Subject: Small holding electromagnet for our pick-and-place arm

Hello,

We build a desktop pick-and-place robot for schools and small workshops. It needs a round holding electromagnet as its gripper, for flat mild-steel parts at least 3 mm thick that cover the whole face. We expect to need 100,000 a year and want to pay no more than 2 euros each.

It must hold 25 N, or 2.5 kg at rest, at 12 V DC, with up to 0.1 mm of dirt or coating on the part. On the moving arm it carries 0.5 kg, face down, at up to 5 m/s². When we cut the current, parts of 100 g and more must fall by themselves. Our stop circuit allows for that.

Rated power is 2.3 W at 12 V and 20 °C. The supply can rise to 13.2 V. Our controller has the fuse, switch and flyback diode. On a metal bracket the magnet must bear being on continuously. On a plastic one we limit it to 50% duty, with 2 minutes on at most. Air reaches 40 °C, indoors and dry, with some steel dust.

The body, without its leads, must fit a space 22 mm across and 17 mm long, and the whole magnet may weigh 30 g. It sits on a flat bracket wider than itself, held by one central ISO M3 screw from behind. The screw projects 3 to 4.5 mm from the bracket and is tightened to 0.8 N·m.

We need at least 200 mm of free lead for screw terminals, and each lead must stand a 10 N pull. Leads should arrive tidy. Everything must be lead-free for sale in the EU.

The maker will be a general electromechanical firm with machining, sheet-metal work, casting, cold forming, plastics moulding, coil winding, plating and assembly. It has the usual outside suppliers for heat treatment, tooling, wire, tubing, films and adhesives.

Regards,
Purchasing, robot products

The designer's answer:

**What has to hold, and what has to let go**

The static case is 2.5 kg × 9.81 = 24.5 N, so the 25 N rating has no reserve of its own. The moving case is easier in pull: 0.5 kg × (9.81 + 5) = 7.4 N. Sideways it needs 0.5 × 5 = 2.5 N of friction. With a coefficient of 0.15, the face gives 0.15 × (25 − 4.9) = 3.0 N.

The part must fall when power goes. A permanent magnet with a cancelling coil would save heat, but it releases only while it has power. I choose a plain energise-to-hold coil.

For the steel I compare a two-legged core with a pot. Two 8 mm legs side by side in the 22 mm circle leave each coil 11 mm of diameter, so 1.5 mm all round. Former and play take about 1 mm of that. Even with 13 mm of winding length, the two coils have about 13 mm² of section. A pot with one 8 mm centre post gets 7.4 × 3.17 = 23 mm², needs one coil instead of two, and covers it with its wall.

I make the pot 20 mm across and 15 mm long. Filling the allowed space would scale its 25 g by (22² × 17)/(20² × 15) = 1.37, to 34 g, which is over the limit.

**Flux and copper**

The post is 8 mm across, and the rim runs from 17.6 to 20 mm. After the 0.2 mm edge chamfers, the pole faces measure 45 and 47 mm². A pull of 25 N shared by them needs about 0.84 T on the post and 0.81 T on the rim. Across 0.1 mm of air at each pole that takes (0.84 + 0.81) × 0.0001/(4π × 10⁻⁷) = 131 ampere-turns.

At a fixed voltage, wire section and mean turn set the ampere-turns, and the number of turns sets the power. The mean turn is 41.4 mm. Copper wire of 0.125 mm gives 12 × 0.01227/(0.0172 × 0.0414) = 207 ampere-turns cold. At 80 °C the resistance is up by 24%, which leaves 167. That is 36 more than the air gaps need, for steel and leakage. Wire of 0.112 mm, filling the same space, would leave about 134 hot, so almost nothing. Wire of 0.14 mm would need about 1,250 turns to stay at 2.3 W, or some 4.5 mm of build, and there are 3.6 mm.

So I wind 1,100 turns, 22 layers of 50. That is 45 m and 64 ohms, and it draws 0.19 A and 2.3 W. The even number of layers brings both wire ends out at the rear.

**One piece of soft steel**

Back, wall and post are one piece, because a pressed-in post would put a joint in the flux. The 2.5 mm back offers π × 8 × 2.5 = 63 mm² round the post. The mounting thread would hollow the post, so it is blind: M3, 6 mm deep, in a 7.5 mm hole. The longest screw stops 1.5 mm short of the thread's end, and 43 mm² of steel remain beside the thread.

Turning the pot from solid would take 37 g of steel for a part of 17.5 g. At 100,000 a year and 2 euros each, I have it cold-extruded from C10C wire. The punch asks for 0.3 mm root radii. Cold work would leave the steel magnetically hard and the pot holding on after switch-off, so an outside heat treater anneals the cups. The lathe then faces and taps them. The hole for the leads and a small locating hole are drilled in a jig. Both poles are ground in one pass so that they share a plane, and nickel plating keeps off rust.

**Getting two leads out of a closed cup**

The bracket covers the back, so the leads must leave through the wall. A 3 mm hole sits 3.7 mm from the mounting face. A lead soldered just inside it would pass every tug to the joint and the 0.125 mm wire. I give the bobbin a tray behind its rear flange instead, 2.2 mm deep and open toward the hole. Each lead bends past the post at 3.6 mm radius, is pinched in a slotted rib, and ends in a pocket of its own. About 10 mm of insulation lies in resin: 10 × π × 1.2 = 38 mm², or 19 N at an assumed 0.5 MPa of bond.

The coil wire is wrapped round the lead's core and soldered with lead-free tin, which saves terminal pins. Polyester film of 0.1 mm shuts each pocket toward the steel floor.

The bobbin is injection-moulded in PBT-GF30, since one shot then forms winding space, tray, grips and wire posts. Its bore is 8.3 mm and its flanges are 17.2 mm across. A peg under the tray enters the small hole in the pot's floor and turns the tray's opening to the lead hole within 3 degrees.

The groove depth adds up from the floor: film 0.1, bobbin 11.3, resin cover 0.6, and 0.5 mm from the resin to the poles, so 12.5 mm. The recess keeps the resin from holding the work off the poles.

**Heat**

The body has about 1,570 mm² of surface. At 13 W/m²K that carries 0.020 W/K. I allow another 0.023 W/K into a metal bracket. At 13.2 V the hot coil takes about 2.15 W, which is 50 K above the air, or 90 °C in 40 °C air. The weakest material is the PVC of leads and sleeve, good for 105 °C. On plastic and always on, I estimate 133 °C, so the duty limit is needed there. Within it I estimate 98 °C.

**Bought items and assembly**

Bought in are the enamelled wire, AWG 26 hook-up wire, PVC sleeving, inner tape, solder, two epoxies and the twist tie. There is no board or diode inside, because the controller has them.

1. Wind the bobbin and wrap it with tape.
2. Press the leads into their grips, solder them, stick on the two films and test the coil.
3. Feed the free ends in at the pot's mouth and out of the side hole. Lower the coil, peg into its hole, and draw the leads on. They hang under the coil, through the tray's opening.
4. Push the sleeve 2.5 mm into the hole, over both leads, to guard them from its edge.
5. Seal the hole with non-drip epoxy, or the potting resin would run out of it.
6. Pour the resin with the poles up. Notches in the flanges let resin in and air out. Cure it below 80 °C.
7. Test, fold the leads and tie them.

A cured magnet can't be repaired. It is replaced by undoing one screw and two terminals.

**Check against the brief**

From here on I ask for two changes to the robot, a screen and a timer, and both must be settled before release. The model still lacks both.

- 25 N, or 2.5 kg at rest, through 0.1 mm: to be tested. I estimate 30 N on 3 mm of mild steel with the coil at 80 °C.
- 0.5 kg at 5 m/s²: to be tested. It needs 2.5 N of friction against 3.0 N, and oily parts would take that margin. A part that slips can hit a pupil, so parts must be wiped free of oil before they are picked up. The screen asked for below must also stay shut while the arm moves, and stop a part that flies off.
- Release from 100 g: to be tested. Parts of some grams may stick; a short reverse pulse would free them, but your controller's flyback diode would short it.
- 12 V and 2.3 W: met, 2.26 W by calculation.
- Duty in 40 °C air at up to 13.2 V: to be tested. On plastic the margin is only 7 K, and that is at the pot. The PVC inside lies beside the hotter coil, so its temperature has to be measured there before release.
- Safe use in schools: missed, until the robot has the screen and the timer. At 90 °C and more the bare steel burns skin at a touch, so the robot needs a screen that keeps hands out until the pot has cooled. That costs waiting time, which has to be measured.
- Space: met, 20 × 15 mm in 22 × 17 mm.
- Mass: met, about 25 g of the 30 g allowed, with 17.5 g in the pot and 5 g in the winding.
- M3 screw: met in length, 3 to 4.5 mm in a 6 mm thread. The 0.8 N·m is to be tested in the annealed steel: the preload is about 0.8/(0.2 × 0.003) = 1,330 N, or some 70 MPa of shear in the shortest engagement.
- Leads: met in length, about 220 mm from the pot's wall against 200 mm, and tied. The 10 N pull is to be tested. The ends are stripped for 3 mm; whether your screw terminals grip that isn't shown, so I need their stripping length.
- Lead-free: met in the solder. The PVC of leads, sleeve and twist tie must be ordered lead-free too.
- Dry air and steel dust: met for the steel by plating and for the coil by resin. Dust that gathers on the poles opens a gap, so they need wiping. I claim no ingress rating.
- 2 euros: not costed; parts, labour and tooling must be priced at 100,000 a year before release. The extruded pot, the single coil and the bobbin without pins serve it; the screen and the timer add to the robot's cost, not to the magnet's.

Weak spots that stay open: pull falls fast with the gap, to an estimated 11 N at 0.2 mm, so I have to ask how often the poles will be wiped. A supply 10% low costs about a fifth of it, which turns the estimated 30 N into 24 N, so please also tell me the lowest voltage of yours.

One I can't accept: there is no thermal cut-out, so the controller must keep the duty on plastic mounts. If it fails, the magnet heads for 133 °C, so a separate timer must cut the magnet's current through the stop circuit as soon as the duty is exceeded. That has to be tested with the controller's own switch stuck on.

design.py (build123d, millimetres) builds the pieces and their assembly, and ends with product, the parts list, where each made piece names the folder of its shop programs. Its other words: bodies: what moves as one, the first standing still; joins: how the copies of a body hold; flexible: thin and springy; cables: drawn only; order: each copy with the way it comes from, and how far; show: about six seconds of the product at work; stands: false if it is held, hung or bolted down; mounted: what a wall, door or bench holds; part_of: the larger machine; in_place: wound, tied or threaded where it sits; carries: the load of its use; yearly: how many are made in a year; spec: the ratings, loads, sizes and flows of such a product; tools: tool points with their payload.

FILE: design.py
"""Holding electromagnet P20/15: 12 V DC, 25 N, lying on its side with its leads tied up as delivered."""
from math import cos, pi, radians, sin, tan

from build123d import *


# Pot. Heights run from the mounting face; the leads leave toward +X.
POT_D = 20
POT_H = 15
BACK_CHAMFER = 0.5
BACK_T = 2.5  # 63 mm2 round the post's root, against the post's own 50
POST_D = 8  # centre pole
GROOVE_D = 17.6  # inside of the rim pole
ROOT_R = 0.3  # corners of the extrusion punch
POLE_CHAMFER = 0.2
THREAD_D = 3  # mounting thread, ISO 261 M3 x 0.5, 6H once plated; the user's screw goes in 3 to 4.5
THREAD_PITCH = 0.5
THREAD_MOUTH_D = 3.6
THREAD_DEPTH = 6
TAP_HOLE_D = THREAD_D - THREAD_PITCH
TAP_HOLE_DEPTH = 7.5
DRILL_POINT = 118
LEAD_HOLE_D = 3
LEAD_HOLE_DEPTH = 1.6  # at full diameter
PEG_HOLE_D = 1.5  # in the groove's floor, opposite the lead hole
PEG_HOLE_DEPTH = 1.2  # at full diameter
PEG_HOLE_MOUTH_D = 2.1
GROOVE_MID_R = (POST_D + GROOVE_D) / 4

# Bobbin. Behind its rear flange a collar and a skirt form a tray, in which the leads run to their solder joints.
BOBBIN_WALL = 0.8  # the thinnest wall that PBT-GF30 fills
BORE_PLAY = 0.3  # on diameter; the post centres the bobbin
FLANGE_PLAY = 0.4  # on diameter
BOBBIN_BORE = POST_D + BORE_PLAY
FLANGE_D = GROOVE_D - FLANGE_PLAY
BARREL_D = 10  # and the collar
TRAY_H = 2.2
WINDOW_W = 7.5  # between the flanges' rims
BOBBIN_L = TRAY_H + WINDOW_W + 2 * BOBBIN_WALL
OUTER_TAPE_T = 0.1  # between the tray's rims and the groove's floor
BOBBIN_Z = BACK_T + OUTER_TAPE_T
LEAD_HOLE_Z = BOBBIN_Z + TRAY_H / 2  # the leads come in level with the tray's middle
BOBBIN_FILLET = 0.25  # inside corners
WALL_TAPER = 0.05  # draft of collar, skirt and the flanges' inner faces
BORE_DRAFT = 0.5  # degrees, from the middle to both ends
RIB_DRAFT = 1  # degrees
LEAD_IN = 0.3  # chamfers that find the pot and clear its root radii
RIB_L = (FLANGE_D - BARREL_D) / 2  # from the middle of the collar to the middle of the skirt
ENTRY_ANGLE = 65  # to each side of the lead hole the tray is open, so that the leads hang under the coil as it goes in
GRIP_ANGLE = 90  # to each side a slotted rib holds a lead by its insulation
GRIP_W = 1.1  # pinches the lead by 0.1
ANCHOR_ANGLE = 138  # to each side the winder ties one end of the wire to a post
ANCHOR_H = 1.8
WIRE_SLOT_ANGLE = 156  # to each side a slot lets that end out of the winding, and resin into the pocket
WIRE_SLOT_W = 1
WIRE_SLOT_R = 5.3  # its inner end, just clear of the barrel's fillet
PARTITION_T = 1.4  # parts the two pockets and carries the peg
PEG_D = PEG_HOLE_D - BORE_PLAY  # turns the tray's entry to the lead hole, within 3 degrees
PEG_L = 1.1
RESIN_NOTCHES = 4  # let resin in and air out past the flanges
RESIN_NOTCH_ANGLE = 45
RESIN_NOTCH_D = 2.4
RESIN_NOTCH_DEPTH = 0.7
GATE_FLAT = 0.4  # on the front flange's rim; it keeps the gate's scar clear of the pot
GATE_ANGLE = -90  # where the mould's slides meet, between two notches
GATE_R = FLANGE_D / 2 - GATE_FLAT

# Winding: 22 layers of 50 turns, 45 m, 64 ohms; 0.19 A, 2.3 W and 207 ampere-turns at 12 V.
# On 3 mm of mild steel the coil at 80 C pulls about 80 N across 0.02 of air, 30 N across 0.1 and 11 N across 0.2.
# The leads' PVC bears 105 C. Bolted to metal and on for good, the pot reaches about 65 C, and 90 C at 13.2 V in air of 40 C.
# On plastic it would reach 103 C and 133 C; at the duty rated for such a mount it reaches 72 C and 98 C.
DUTY = "continuous on a metal mount; otherwise 50%, 2 minutes on at most; air to 40 C"
VOLTS = 12
HOLD_N = 25
PAYLOAD_KG = 2.5  # the rated hold at rest; a moving arm carries a fifth of it
RESISTIVITY = 0.0172  # ohm mm2/m at 20 C
COPPER_DENSITY = 8.96
COPPER_D = 0.125  # IEC 60317, grade 1
WIRE_D = 0.144  # over the enamel at most
LAYERS = 22  # even, so that the wire ends at the rear flange
TURNS_A_LAYER = 50
TURNS = LAYERS * TURNS_A_LAYER
COIL_W = WINDOW_W - 2 * WALL_TAPER
COIL_D = BARREL_D + 2 * LAYERS * WIRE_D
COIL_Z = BOBBIN_Z + TRAY_H + BOBBIN_WALL + WINDOW_W / 2
WIRE_METRES = TURNS * pi * (BARREL_D + COIL_D) / 2 / 1000
COPPER_AREA = pi * COPPER_D**2 / 4
OHMS = RESISTIVITY * WIRE_METRES / COPPER_AREA
WATTS = VOLTS**2 / OHMS
COIL_GRAMS = COPPER_DENSITY * WIRE_METRES * COPPER_AREA
ANCHOR_WRAPS = 2
WRAP_PITCH = 0.2

# Tapes, solder joints, sealant and potting
TAPE_T = 0.05
INNER_TAPE_W = 7  # two wraps; taped, the coil stays 0.3 inside the flanges' rims
TAPED_R = COIL_D / 2 + 2 * TAPE_T
OUTER_TAPE_ID = 9  # clear of the groove's root radii
OUTER_TAPE_OD = 16.6
OUTER_TAPE_ARC = 105  # from the tray's entry to the partition
OUTER_TAPE_CORNER = 0.5
JOINT_D = 1  # core, one layer of coil wire and solder; the pocket has 0.6 or more to spare all round
JOINT_ARC = 20  # 2.2 long
JOINT_ANGLE = 113  # to each side of the lead hole
JOINT_R = 6.3
TAIL_OFFSET = 0.3
RESIN_RECESS = 0.5  # below the poles
SEALANT_RECESS = 0.2  # below the pot's outside
SEALANT_DEPTH = 2.9  # into the lead hole, past the sleeve's end
SEALANT_RUN = 6  # up the sleeve, between the leads
BOND_LINE = 0.02  # of sealant and resin to sleeve and leads

# Leads: AWG 26 hook-up wire, seven tinned strands under PVC for 105 C, about 220 long outside the pot.
# Each keeps its insulation for 12 inside the wall, through an S-bend in the resin and the bobbin's grip, into its pocket.
LEAD_D = 1.2
STRAND_D = 0.16
CORE_D = 3 * STRAND_D
STRIP_L = 3
STRAND_SPREAD = 0.4  # radius to which the bare strands open at the tip
LEAD_BEND_R = 3 * LEAD_D
LEAD_SPLAY = 60  # degrees by which each lead turns aside to pass the centre pole
STRIP_ANGLE = 98  # where the insulation ends, behind the grip

# Sleeve: a thin tube that the two leads pull oval. Its way starts at the mouth of the lead hole.
SLEEVE_W = 2.9
SLEEVE_T = 2
SLEEVE_WALL = 0.2
SLEEVE_INSET = 2.5  # 1.3 past the hole's inner edge
SLEEVE_WAY = [(0, 0, 0), (3.8, 0.1, -1.1), (8.4, -0.4, -6.8), (11.2, -0.8, -13.5)]
SLEEVE_HEADING = (0.2, -0.1, -1)
SLEEVE_TWIST = 82
SLEEVE_STATIONS = 12

# Twist tie: packing, taken off before use. Each row: degrees round the hank, place along it, radius.
TIE_W = 1.5
TIE_T = 0.5
TIE_BEAD_D = 0.9
TIE_WAY = [
    (-50, -3.0, 3.8), (0, -3.7, 3.6), (90, -3.8, 3.6), (180, -2.6, 2.8), (270, -1.5, 2.9),
    (360, -1.5, 3.1), (450, -1.5, 3.2), (540, -0.6, 3.0), (630, 0.1, 2.9),
    (720, 0.1, 3.0), (810, 0.1, 2.9), (900, 1.0, 3.0), (990, 1.7, 2.9),
    (1080, 1.7, 3.0), (1170, 1.7, 2.9), (1260, 2.7, 3.0), (1350, 3.5, 2.9),
    (1440, 3.5, 3.3), (1530, 3.3, 3.7),
]

# Hank: each lead passes the tie five times. Points from the tie's middle: along the hank, across it, up.
HANK_A = [
    (-2.0, -0.3, 1.8), (5.3, -0.1, 2.1), (10.8, -2.6, 3.9), (16.7, -3.8, 2.6), (17.9, -3.3, -1.1), (16.8, -3.0, -2.4),
    (12.0, -2.7, -2.1), (3.3, 0.1, -1.8), (-3.8, 0.4, -1.8), (-15.7, 3.6, -2.7), (-20.1, 1.6, -2.2), (-20.9, -0.8, -1.0),
    (-18.5, -4.3, -0.6), (-13.4, -4.4, -0.7), (-3.4, -1.7, -0.4), (3.7, -2.2, -0.2), (10.0, -5.9, 1.2), (15.8, -8.0, 0.1),
    (18.5, -7.0, -1.1), (19.2, -3.2, -1.2), (14.4, -0.3, 0.6), (8.0, 0.2, 0.1), (3.3, 0.7, 0.1), (-2.5, 1.7, 0.2),
    (-15.5, 6.2, -0.3), (-19.9, 4.1, 0.8), (-20.5, 0.6, 0.2), (-19.2, -1.1, -0.7), (-12.8, -2.8, 0.0), (-2.9, -1.9, 0.9),
    (4.6, -1.8, 1.0), (9.4, -2.5, 1.5), (12.1, -3.1, 1.4),
]
HANK_B = [
    (-1.6, 1.2, 1.5), (4.1, 1.3, 1.2), (12.2, 1.6, -0.1), (18.9, -1.9, 1.0), (18.5, -5.2, 1.0), (15.8, -6.3, 1.3),
    (4.7, -1.8, -1.2), (-3.3, -1.1, -1.6), (-17.3, -1.3, -2.3), (-21.9, 1.1, -2.7), (-22.1, 3.8, -2.6), (-19.4, 5.8, -2.4),
    (-3.8, 0.6, -0.5), (4.0, -0.5, -0.5), (12.5, -2.5, -0.7), (14.5, -1.0, -2.2), (14.3, 1.6, -2.7), (10.8, 3.3, -1.6),
    (4.4, 1.9, -1.1), (-3.3, 1.6, -1.1), (-20.2, 7.6, -2.7), (-23.2, 5.9, -2.0), (-23.2, 3.7, -0.9), (-19.0, 1.2, -0.9),
    (-3.8, -0.6, 0.5), (4.1, -0.5, 0.7), (12.1, -1.3, 1.9),
]

LEAD_DIP = 17
POT_PLACE = Location((0, 0, POT_D / 2), (-90, 0, LEAD_DIP))
SLEEVE_PLACE = POT_PLACE * Location((POT_D / 2, 0, LEAD_HOLE_Z))
HANK_PLACE = Location((20.6, -18, 3.4), (0, 0, -82))

ON_FLOOR = (Align.CENTER, Align.CENTER, Align.MIN)
FROM_EDGE = (Align.MIN, Align.CENTER)
INTO_LEAD_HOLE = Plane((POT_D / 2, 0, LEAD_HOLE_Z), x_dir=(0, 1, 0), z_dir=(-1, 0, 0))
INTO_PEG_HOLE = Plane((-GROOVE_MID_R, 0, BACK_T), x_dir=(1, 0, 0), z_dir=(0, 0, -1))
BOBBIN_PLACE = Location((0, 0, BOBBIN_Z))
SIDES = (1, -1)


def polar(radius, angle, z=0):
    return Vector(radius * cos(radians(angle)), radius * sin(radians(angle)), z)


def placed(place, point):
    return (place * Location(point)).position


def turned(place, direction):
    return placed(place, direction) - place.position


def square_to(along, direction):
    """The part of a direction that lies square to a unit vector."""
    return (Vector(direction) - along * along.dot(Vector(direction))).normalized()


def rims(part, diameter, z):
    """The round edges of that diameter at that height."""
    level = part.edges().filter_by(GeomType.CIRCLE).filter_by_position(Axis.Z, z - 0.01, z + 0.01)
    return level.filter_by(lambda edge: abs(2 * edge.radius - diameter) < 0.01)


def drill_tip(diameter):
    return diameter / 2 / tan(radians(DRILL_POINT / 2))


def drilled(diameter, depth):
    """What a twist drill takes out, from the origin along +Z."""
    with BuildPart() as hole:
        with BuildSketch(Plane.XZ):
            Polygon((0, 0), (diameter / 2, 0), (diameter / 2, depth), (0, depth + drill_tip(diameter)), align=None)
        revolve(axis=Axis.Z)
    return hole.part


def round_wire(way, diameter):
    with BuildPart() as wire:
        with BuildSketch(Plane(way @ 0, z_dir=way % 0)):
            Circle(diameter / 2)
        sweep(path=way)
    return wire.part


def either_side(radius, angle):
    """Two places, so many degrees to each side of the lead hole, with their X outward."""
    return Locations(*[Rot(Z=side * angle) * Pos(X=radius) for side in SIDES])


def on_side(side, way):
    """A way drawn on the +Y side, or its mirror image."""
    return way if side > 0 else way.mirror(Plane.XZ)


def make_pot():
    """Back, rim pole and centre pole in one piece of annealed low-carbon steel, so that no joint lies in the flux."""
    with BuildPart() as pot:
        Cylinder(POT_D / 2, POT_H, align=ON_FLOOR)
        # coil groove
        with BuildSketch(Plane.XY.offset(BACK_T)):
            Circle(GROOVE_D / 2)
            Circle(POST_D / 2, mode=Mode.SUBTRACT)
        extrude(amount=POT_H - BACK_T, mode=Mode.SUBTRACT)
        fillet(rims(pot, GROOVE_D, BACK_T) + rims(pot, POST_D, BACK_T), ROOT_R)
        chamfer(pot.edges().group_by(Axis.Z)[-1], POLE_CHAMFER)
        chamfer(rims(pot, POT_D, 0), BACK_CHAMFER)
        # blind mounting thread
        add(drilled(TAP_HOLE_D, TAP_HOLE_DEPTH), mode=Mode.SUBTRACT)
        with Locations(Plane.YX):
            CounterSinkHole(THREAD_D / 2, THREAD_MOUTH_D / 2, THREAD_DEPTH, counter_sink_angle=90)
        # lead hole
        with Locations(INTO_LEAD_HOLE):
            add(drilled(LEAD_HOLE_D, LEAD_HOLE_DEPTH), mode=Mode.SUBTRACT)
        # hole for the bobbin's peg
        with Locations(INTO_PEG_HOLE):
            add(drilled(PEG_HOLE_D, PEG_HOLE_DEPTH), mode=Mode.SUBTRACT)
        chamfer(rims(pot, PEG_HOLE_D, BACK_T), (PEG_HOLE_MOUTH_D - PEG_HOLE_D) / 2)
    return pot.part


def make_bobbin():
    """Coil former with the leads' tray; z = 0 is the tray's rim, which faces the groove's floor."""
    mouth_d = BOBBIN_BORE + BOBBIN_L * tan(radians(BORE_DRAFT))
    barrel, flange, skirt = BARREL_D / 2, FLANGE_D / 2, FLANGE_D / 2 - WALL_TAPER
    collar_root, skirt_root = barrel + WALL_TAPER, skirt - BOBBIN_WALL - WALL_TAPER
    rear, front = TRAY_H + BOBBIN_WALL, BOBBIN_L - BOBBIN_WALL
    notch_r = flange - RESIN_NOTCH_DEPTH + RESIN_NOTCH_D / 2
    with BuildPart() as bobbin:
        with BuildSketch(Plane.XZ):
            Polygon((mouth_d / 2, 0), (barrel, 0), (collar_root, TRAY_H),  # collar
                    (skirt_root, TRAY_H), (skirt - BOBBIN_WALL, 0), (skirt, 0),  # skirt
                    (flange, rear), (barrel, rear + WALL_TAPER), (barrel, front - WALL_TAPER), (flange, front),  # winding space
                    (flange, BOBBIN_L), (mouth_d / 2, BOBBIN_L), (BOBBIN_BORE / 2, BOBBIN_L / 2), align=None)
        revolve(axis=Axis.Z)
        fillet(rims(bobbin, BARREL_D, rear + WALL_TAPER) + rims(bobbin, BARREL_D, front - WALL_TAPER), BOBBIN_FILLET)
        fillet(rims(bobbin, 2 * collar_root, TRAY_H) + rims(bobbin, 2 * skirt_root, TRAY_H), BOBBIN_FILLET)
        chamfer(rims(bobbin, mouth_d, 0) + rims(bobbin, mouth_d, BOBBIN_L) + rims(bobbin, 2 * skirt, 0), LEAD_IN)
        # the tray's entry
        with BuildSketch():
            Polygon((0, 0), polar(POT_D * 2, -ENTRY_ANGLE), polar(POT_D * 2, ENTRY_ANGLE), align=None)
        extrude(amount=TRAY_H, mode=Mode.SUBTRACT)
        # ribs across the tray: two grips and the partition
        with BuildSketch():
            with either_side(GROOVE_MID_R, GRIP_ANGLE):
                Rectangle(RIB_L, BOBBIN_WALL)
            with Locations((-GROOVE_MID_R, 0)):
                Rectangle(RIB_L, PARTITION_T)
        extrude(amount=TRAY_H, taper=-RIB_DRAFT)
        # the grips' slots, with a lead-in
        with BuildSketch(Plane.YZ):
            with GridLocations(2 * JOINT_R, 0, 2, 1):
                SlotCenterToCenter(TRAY_H, GRIP_W, rotation=90)
                Trapezoid(GRIP_W + 2 * LEAD_IN, LEAD_IN, 45, align=(Align.CENTER, Align.MIN))
        extrude(amount=BOBBIN_WALL, both=True, mode=Mode.SUBTRACT)
        # posts for the wire's ends
        with BuildSketch(Plane.XY.offset(TRAY_H)):
            with either_side(GROOVE_MID_R, ANCHOR_ANGLE):
                Circle(BOBBIN_WALL / 2)
        extrude(amount=-ANCHOR_H)
        # peg
        with BuildSketch():
            with Locations((-GROOVE_MID_R, 0)):
                Circle(PEG_D / 2)
        extrude(amount=-PEG_L)
        chamfer(rims(bobbin, PEG_D, -PEG_L), LEAD_IN / 2)
        # rear flange: slots for the wire's ends, notches for the resin
        with BuildSketch():
            with either_side(WIRE_SLOT_R, WIRE_SLOT_ANGLE):
                RectangleRounded(flange, WIRE_SLOT_W, BOBBIN_FILLET, align=FROM_EDGE)
            with either_side(notch_r, RESIN_NOTCH_ANGLE):
                Circle(RESIN_NOTCH_D / 2)
        extrude(amount=rear + WALL_TAPER, mode=Mode.SUBTRACT)
        # front flange: notches for the resin, a flat for the gate
        with BuildSketch(Plane.XY.offset(BOBBIN_L)):
            with PolarLocations(notch_r, RESIN_NOTCHES, RESIN_NOTCH_ANGLE):
                Circle(RESIN_NOTCH_D / 2)
            with Locations(Rot(Z=GATE_ANGLE) * Pos(X=GATE_R)):
                Rectangle(2 * GATE_FLAT, flange, align=FROM_EDGE)
        extrude(amount=-BOBBIN_WALL - WALL_TAPER, mode=Mode.SUBTRACT)
    return bobbin.part


def joint_place(side):
    """A solder joint in the middle of its pocket."""
    return Location((0, 0, LEAD_HOLE_Z), (0, 0, side * JOINT_ANGLE - JOINT_ARC / 2))


def tape_place(side):
    """An outer tape on the tray's rims, from the entry on."""
    return Location((0, 0, BACK_T), (0, 0, side * (ENTRY_ANGLE + OUTER_TAPE_ARC / 2)))


def tail_way(side):
    """An end of the coil's wire: through its solder joint, round its post and through its slot to the first or the last layer."""
    layer_r = WIRE_SLOT_R + WIRE_D if side > 0 else COIL_D / 2 - WIRE_D
    in_slot = polar(GROOVE_MID_R, WIRE_SLOT_ANGLE, BOBBIN_Z + TRAY_H)
    in_layer = polar(layer_r, WIRE_SLOT_ANGLE, COIL_Z - COIL_W / 2 + WIRE_D)
    post = Rot(Z=ANCHOR_ANGLE) * Pos(GROOVE_MID_R, 0, LEAD_HOLE_Z)
    wraps = post * Edge.make_helix(WRAP_PITCH, ANCHOR_WRAPS * WRAP_PITCH, (BOBBIN_WALL + WIRE_D) / 2 + BOND_LINE)
    with BuildLine() as way:
        soldered = CenterArc((0, 0, LEAD_HOLE_Z), JOINT_R + TAIL_OFFSET, JOINT_ANGLE - JOINT_ARC / 2, JOINT_ARC)
        Spline(soldered @ 1, wraps @ 0, tangents=(soldered % 1, wraps % 0))
        add(wraps)
        Spline(wraps @ 1, in_slot, tangents=(wraps % 1, (in_layer - in_slot).normalized()))
        Line(in_slot, in_layer)
    return on_side(side, way.wire())


def make_winding():
    """Wound on the bobbin under tension, with both ends of the wire brought out."""
    tails = [round_wire(tail_way(side), WIRE_D) for side in SIDES]
    with BuildPart() as winding:
        with BuildSketch(Plane.XY.offset(COIL_Z)):
            Circle(COIL_D / 2)
            Circle(BARREL_D / 2, mode=Mode.SUBTRACT)
        extrude(amount=COIL_W / 2, both=True)
        fillet(rims(winding, BARREL_D, COIL_Z - COIL_W / 2) + rims(winding, BARREL_D, COIL_Z + COIL_W / 2), BOBBIN_FILLET)
        add(tails)
    return winding.part


def make_inner_tape():
    with BuildPart() as tape:
        with BuildSketch():
            Circle(TAPED_R)
            Circle(COIL_D / 2, mode=Mode.SUBTRACT)
        extrude(amount=INNER_TAPE_W / 2, both=True)
    return tape.part


def make_solder_joint():
    """A bead of solder round a lead's core and one end of the coil's wire, curved like its pocket."""
    with BuildPart() as joint:
        with BuildSketch(Plane.XZ):
            with Locations((JOINT_R, 0)):
                Circle(JOINT_D / 2)
                Circle(CORE_D / 2, mode=Mode.SUBTRACT)
            with Locations((JOINT_R + TAIL_OFFSET, 0)):
                Circle(WIRE_D / 2, mode=Mode.SUBTRACT)
        revolve(axis=Axis.Z, revolution_arc=JOINT_ARC)
    return joint.part


def make_outer_tape():
    """Self-adhesive film that shuts one pocket toward the groove's floor, and keeps its lead in the grip."""
    with BuildPart() as tape:
        with BuildSketch() as outline:
            Circle(OUTER_TAPE_OD / 2)
            Circle(OUTER_TAPE_ID / 2, mode=Mode.SUBTRACT)
            Polygon((0, 0), polar(POT_D, -OUTER_TAPE_ARC / 2), polar(POT_D, OUTER_TAPE_ARC / 2), align=None, mode=Mode.INTERSECT)
            fillet(outline.vertices().filter_by(lambda corner: abs(corner.Y) > OUTER_TAPE_CORNER), OUTER_TAPE_CORNER)
        extrude(amount=OUTER_TAPE_T)
    return tape.part


def buried_way(side):
    """An insulated lead in the tray: from its pocket through the grip and past the centre pole to the sleeve's inner end."""
    across = JOINT_R - LEAD_D / 2
    turn_x = LEAD_BEND_R * tan(radians(LEAD_SPLAY / 2))
    with BuildLine() as way:
        gripped = CenterArc((0, 0, LEAD_HOLE_Z), JOINT_R, STRIP_ANGLE, GRIP_ANGLE - STRIP_ANGLE)
        inward = TangentArc(gripped @ 1, gripped @ 1 + (turn_x, 0, 0) + polar(turn_x, -LEAD_SPLAY), tangent=gripped % 1)
        slant = PolarLine(inward @ 1, across / sin(radians(LEAD_SPLAY)) - 2 * turn_x, direction=inward % 1)
        outward = TangentArc(slant @ 1, slant @ 1 + polar(turn_x, -LEAD_SPLAY) + (turn_x, 0, 0), tangent=slant % 1)
        Line(outward @ 1, (POT_D / 2 - SLEEVE_INSET, LEAD_D / 2, LEAD_HOLE_Z))
    return on_side(side, way.wire())


def core_way(side):
    """A lead's bare inner end, which lies wholly in its pocket."""
    with BuildLine() as way:
        CenterArc((0, 0, LEAD_HOLE_Z), JOINT_R, STRIP_ANGLE, JOINT_ANGLE + JOINT_ARC / 2 - STRIP_ANGLE)
    return on_side(side, way.wire())


def sleeve_points(aside):
    """Points through the twisting sleeve, so far aside of its middle."""
    way = Edge.make_spline([Vector(p) for p in SLEEVE_WAY], [Vector(1, 0, 0), Vector(SLEEVE_HEADING).normalized()], scale=False)
    points = [Vector(-SLEEVE_INSET, aside, 0), Vector(-SLEEVE_INSET / 2, aside, 0)]
    for k in range(SLEEVE_STATIONS + 1):
        t = k / SLEEVE_STATIONS
        across = square_to(way % t, (0, 1, 0)).rotate(Axis((0, 0, 0), way % t), -SLEEVE_TWIST * t**3)
        points.append(way @ t + across * aside)
    return points


def sleeve_line(aside):
    ends = [Vector(1, 0, 0), Vector(SLEEVE_HEADING).normalized()]
    return Edge.make_spline(sleeve_points(aside), ends, scale=False)


def make_sleeve():
    """Guards the leads against the edge of the hole."""
    with BuildPart() as sleeve:
        with BuildSketch(Plane.YZ.offset(-SLEEVE_INSET)):
            Ellipse(SLEEVE_W / 2, SLEEVE_T / 2)
            Ellipse(SLEEVE_W / 2 - SLEEVE_WALL, SLEEVE_T / 2 - SLEEVE_WALL, mode=Mode.SUBTRACT)
        sweep(path=sleeve_line(0), binormal=sleeve_line(LEAD_D / 2))
    return sleeve.part


def make_lead_sealant():
    """Shuts the lead hole round and inside the sleeve before the resin is poured, and bonds the sleeve."""
    pot, bobbin, middle = make_pot(), BOBBIN_PLACE * make_bobbin(), Pos(INTO_LEAD_HOLE.origin) * sleeve_line(0)
    leads = [round_wire(buried_way(side), LEAD_D + 2 * BOND_LINE) for side in SIDES]
    with BuildPart() as sealant:
        with BuildSketch(INTO_LEAD_HOLE):
            Circle(LEAD_HOLE_D / 2)
        extrude(amount=SEALANT_DEPTH)
        Cylinder(POT_D / 2 - SEALANT_RECESS, POT_H, align=ON_FLOOR, mode=Mode.INTERSECT)
        add([pot, bobbin], mode=Mode.SUBTRACT)
        # the sleeve, and the leads that come out of it
        with BuildSketch(INTO_LEAD_HOLE):
            Ellipse(SLEEVE_W / 2, SLEEVE_T / 2)
        extrude(amount=SLEEVE_INSET, mode=Mode.SUBTRACT)
        for lead in leads:
            add(lead, mode=Mode.SUBTRACT)
        # what runs up the two grooves between the leads
        with BuildSketch(INTO_LEAD_HOLE.offset(SLEEVE_INSET)):
            Ellipse(SLEEVE_W / 2 - SLEEVE_WALL - BOND_LINE, SLEEVE_T / 2 - SLEEVE_WALL - BOND_LINE)
            Rectangle(LEAD_D, SLEEVE_T, mode=Mode.INTERSECT)
            with GridLocations(LEAD_D, 0, 2, 1):
                Circle(LEAD_D / 2 + 2 * BOND_LINE, mode=Mode.SUBTRACT)
        sweep(path=middle.trim(0, SEALANT_RUN / middle.length))
    return sealant.part


def make_potting():
    """The resin as it cures: it covers the bobbin, runs down round the coil and fills the tray round leads and joints."""
    solids = [make_pot(), BOBBIN_PLACE * make_bobbin()]
    for side in SIDES:
        solids += [tape_place(side) * make_outer_tape(), joint_place(side) * make_solder_joint(),
                   round_wire(buried_way(side), LEAD_D + 2 * BOND_LINE), round_wire(core_way(side), CORE_D), round_wire(tail_way(side), WIRE_D)]
    with BuildPart() as potting:
        with BuildSketch(Plane.XY.offset(BACK_T)):
            Circle(GROOVE_D / 2)
            Circle(POST_D / 2, mode=Mode.SUBTRACT)
        extrude(amount=POT_H - RESIN_RECESS - BACK_T)
        # winding and inner tape
        for radius, width in ((COIL_D / 2, WINDOW_W), (TAPED_R, INNER_TAPE_W)):
            with BuildSketch(Plane.XY.offset(COIL_Z)):
                Circle(radius)
                Circle(BARREL_D / 2 - BOBBIN_WALL / 2, mode=Mode.SUBTRACT)
            extrude(amount=width / 2, both=True, mode=Mode.SUBTRACT)
        # sealant
        with BuildSketch(INTO_LEAD_HOLE):
            Circle(LEAD_HOLE_D / 2)
        extrude(amount=SEALANT_DEPTH, mode=Mode.SUBTRACT)
        # pot, bobbin and all that lies in the tray
        for solid in solids:
            add(solid, mode=Mode.SUBTRACT)
    return potting.part


def make_twist_tie():
    """Wound left-handed about X; its first turn stands open."""
    rows = Edge.make_spline([Vector(angle / 90, along, radius) for angle, along, radius in TIE_WAY])
    steps = 3 * len(TIE_WAY)
    spots = [rows @ (k / steps) for k in range(steps + 1)]
    way = Edge.make_spline([Vector(s.Y, -s.Z * cos(s.X * pi / 2), s.Z * sin(s.X * pi / 2)) for s in spots])
    with BuildPart() as tie:
        for k in range(2 * steps + 1):
            t = k / (2 * steps)
            with BuildSketch(Plane(way @ t, x_dir=square_to(way % t, (1, 0, 0)), z_dir=way % t)):
                SlotOverall(TIE_W, TIE_T)
                Circle(TIE_BEAD_D / 2)
        loft()
    return tie.part


def lead_way(side, hank):
    """A lead's insulated run: from its pocket through the sleeve and round the hank."""
    inside = [placed(SLEEVE_PLACE, point) for point in sleeve_points(side * LEAD_D / 2)]
    folded = [placed(HANK_PLACE, point) for point in hank]
    ends = [turned(POT_PLACE, (1, 0, 0)), (folded[-1] - folded[-2]).normalized()]
    return Wire([*(POT_PLACE * buried_way(side)).edges(), Edge.make_spline(inside + folded, ends, scale=False)])


def strand_ways(lead):
    """The seven bare strands at a lead's free end."""
    cut = Plane(lead @ 1, z_dir=lead % 1)
    spots = [Vector(), *(polar(1, 60 * k) for k in range(6))]
    return [Edge.make_line(cut.from_local_coords(s * STRAND_D), cut.from_local_coords(s * STRAND_SPREAD + (0, 0, STRIP_L))) for s in spots]


def cable(way, diameter, finish, step):
    """A cable that follows the way, with a point and a direction at each step."""
    count = max(round(way.length / step), 1)
    return {"d": diameter, "finish": finish, "through": [["magnet", list(way @ (k / count)), list(way % (k / count))] for k in range(count + 1)]}


if __name__ == "__main__":
    solder_joint, outer_tape = make_solder_joint(), make_outer_tape()
    assembly = Compound(children=[
        POT_PLACE * make_pot(),  # Pot-1
        POT_PLACE * BOBBIN_PLACE * make_bobbin(),  # Bobbin-1
        POT_PLACE * make_winding(),  # Winding-1
        POT_PLACE * Location((0, 0, COIL_Z)) * make_inner_tape(),  # Inner tape-1
        *[POT_PLACE * joint_place(side) * solder_joint for side in SIDES],  # Solder joint
        *[POT_PLACE * tape_place(side) * outer_tape for side in SIDES],  # Outer tape
        POT_PLACE * make_potting(),  # Potting-1
        SLEEVE_PLACE * make_sleeve(),  # Sleeve-1
        POT_PLACE * make_lead_sealant(),  # Lead sealant-1
        HANK_PLACE * make_twist_tie(),  # Twist tie-1
    ])

LEADS = [lead_way(1, HANK_A), lead_way(-1, HANK_B)]

product = {
    "name": "Holding electromagnet P20/15, 12 V DC, 25 N",
    "yearly": 100000,
    "pieces": {
        "Pot": {"folder": "pot", "material": "cold-heading steel C10C", "finish": "nickel",
                "threads": [{"male": False, "d": THREAD_D, "pitch": THREAD_PITCH, "from": [0, 0, 0], "to": [0, 0, THREAD_DEPTH]}]},
        "Bobbin": {"folder": "bobbin", "material": "PBT-GF30", "finish": "black plastic"},
        "Winding": {"bought": f"enamelled copper wire {COPPER_D} mm, class 155, wound to a coil of {TURNS} turns, {OHMS:.0f} ohm, {VOLTS} V {WATTS:.1f} W",
                    "material": "copper", "finish": "copper", "grams": round(COIL_GRAMS, 1)},
        "Inner tape": {"bought": f"polyester insulating tape {INNER_TAPE_W} x {TAPE_T}, class 130", "material": "PET", "finish": "yellow plastic", "flexible": True},
        "Solder joint": {"bought": "lead-free solder Sn99.3Cu0.7", "material": "tin", "finish": "tin"},
        "Outer tape": {"folder": "outer_tape", "material": "PET", "finish": "yellow plastic", "flexible": True},
        "Lead sealant": {"bought": "two-part epoxy adhesive, non-drip, class 130", "material": "resin", "finish": "#5a3c1a plastic"},
        "Potting": {"bought": "two-part epoxy potting resin, black, class 130", "material": "resin", "finish": "black plastic"},
        "Sleeve": {"bought": "PVC insulating sleeving 2 x 0.2, 105 C, red", "material": "PVC", "finish": "#b8261f plastic", "flexible": True},
        "Twist tie": {"bought": "twist tie, black PVC on steel wire 0.45", "material": "PVC", "finish": "#1c1b1b plastic", "flexible": True, "grams": 0.2},
    },
    "bodies": {"magnet": ["Pot-1"]},
    "joins": [
        ["Winding-1", "Bobbin-1", "linked"],  # wire wound on its spool
        ["Inner tape-1", "Winding-1", "glue"],
        ["Solder joint-1", "Winding-1", "solder"],
        ["Solder joint-2", "Winding-1", "solder"],
        ["Outer tape-1", "Bobbin-1", "glue"],
        ["Outer tape-2", "Bobbin-1", "glue"],
        ["Lead sealant-1", "Pot-1", "glue"],
        ["Lead sealant-1", "Sleeve-1", "glue"],
        ["Potting-1", "Pot-1", "glue"],  # the cured resin bonds pot and coil into one
        ["Potting-1", "Bobbin-1", "glue"],
        ["Potting-1", "Outer tape-1", "glue"],
        ["Potting-1", "Outer tape-2", "glue"],
        ["Potting-1", "Lead sealant-1", "glue"],
    ],
    # One rail: 12 V DC, 0.19 A, from the robot's controller, which holds the fuse, the switch, the flyback diode and the stop circuit.
    # One load, of either polarity: lead A - solder joint 1 - winding's start ... finish - solder joint 2 - lead B.
    # AWG 26 bears 2 A. There is no motor, brake, encoder, sensor or board.
    # Without current the work drops; residual magnetism may keep parts of some grams, which a short reverse pulse frees.
    # Each lead is one wire; its insulated run, its bare core and its seven free strands are listed apart
    "cables": [
        *[cable(lead, LEAD_D, "#2f529c plastic", LEAD_D) for lead in LEADS],  # leads A and B
        *[cable(POT_PLACE * core_way(side), CORE_D, "tin", CORE_D) for side in SIDES],  # their cores in the pockets
        *[cable(strand, STRAND_D, "tin", STRIP_L) for lead in LEADS for strand in strand_ways(lead)],  # their stripped free ends
    ],
    "order": [
        {"put": ["Pot-1"]},
        {"group": "coil", "steps": [
            {"put": ["Bobbin-1"]},
            {"put": ["Winding-1"], "in_place": "wound"},
            {"put": ["Inner tape-1"], "in_place": "wound"},
            # Tray up, each lead is pressed into its grip, which holds the core clear of the plastic while molten solder runs round it.
            {"put": ["Solder joint-1"], "in_place": "poured"},
            {"put": ["Solder joint-2"], "in_place": "poured"},
            {"put": ["Outer tape-1", "Outer tape-2"], "from": [0, -1, 0], "travel": 2 * PEG_L},
        ]},
        # The finished coil is tested. Its leads' free ends go in at the pot's mouth and out of the lead hole, and are drawn on as it sinks.
        {"put": ["@coil"], "from": [0, 1, 0], "travel": POT_H},  # peg into its hole
        {"put": ["Sleeve-1"], "from": list(turned(POT_PLACE, (1, 0, 0))), "travel": 2 * SLEEVE_INSET},
        {"put": ["Lead sealant-1"], "in_place": "poured"},  # from a needle; it sets before the resin comes
        {"put": ["Potting-1"], "in_place": "poured"},  # poles up, cured below 80 C
        {"put": ["Twist tie-1"], "in_place": "wound"},
    ],
    # Nothing moves, so there are no joints or drives.
    "show": [{"light": True, "seconds": 4}, {"light": False, "seconds": 2}],
    "tools": [{"on": "Pot-1", "at": [0, POT_H, POT_D / 2], "payload_kg": PAYLOAD_KG}],
    "carries": [{"on": ["Pot-1"], "newtons": HOLD_N, "way": [0, 1, 0]}],
    "part_of": "pick-and-place robot, as its magnetic gripper",
    "stands": False,
    "mounted": ["Pot-1"],
    "spec": {"grams": 25, "volts": VOLTS, "watts": round(WATTS, 1), "duty": DUTY, "mates": [["Pot-1", f"M{THREAD_D}"]]},
}
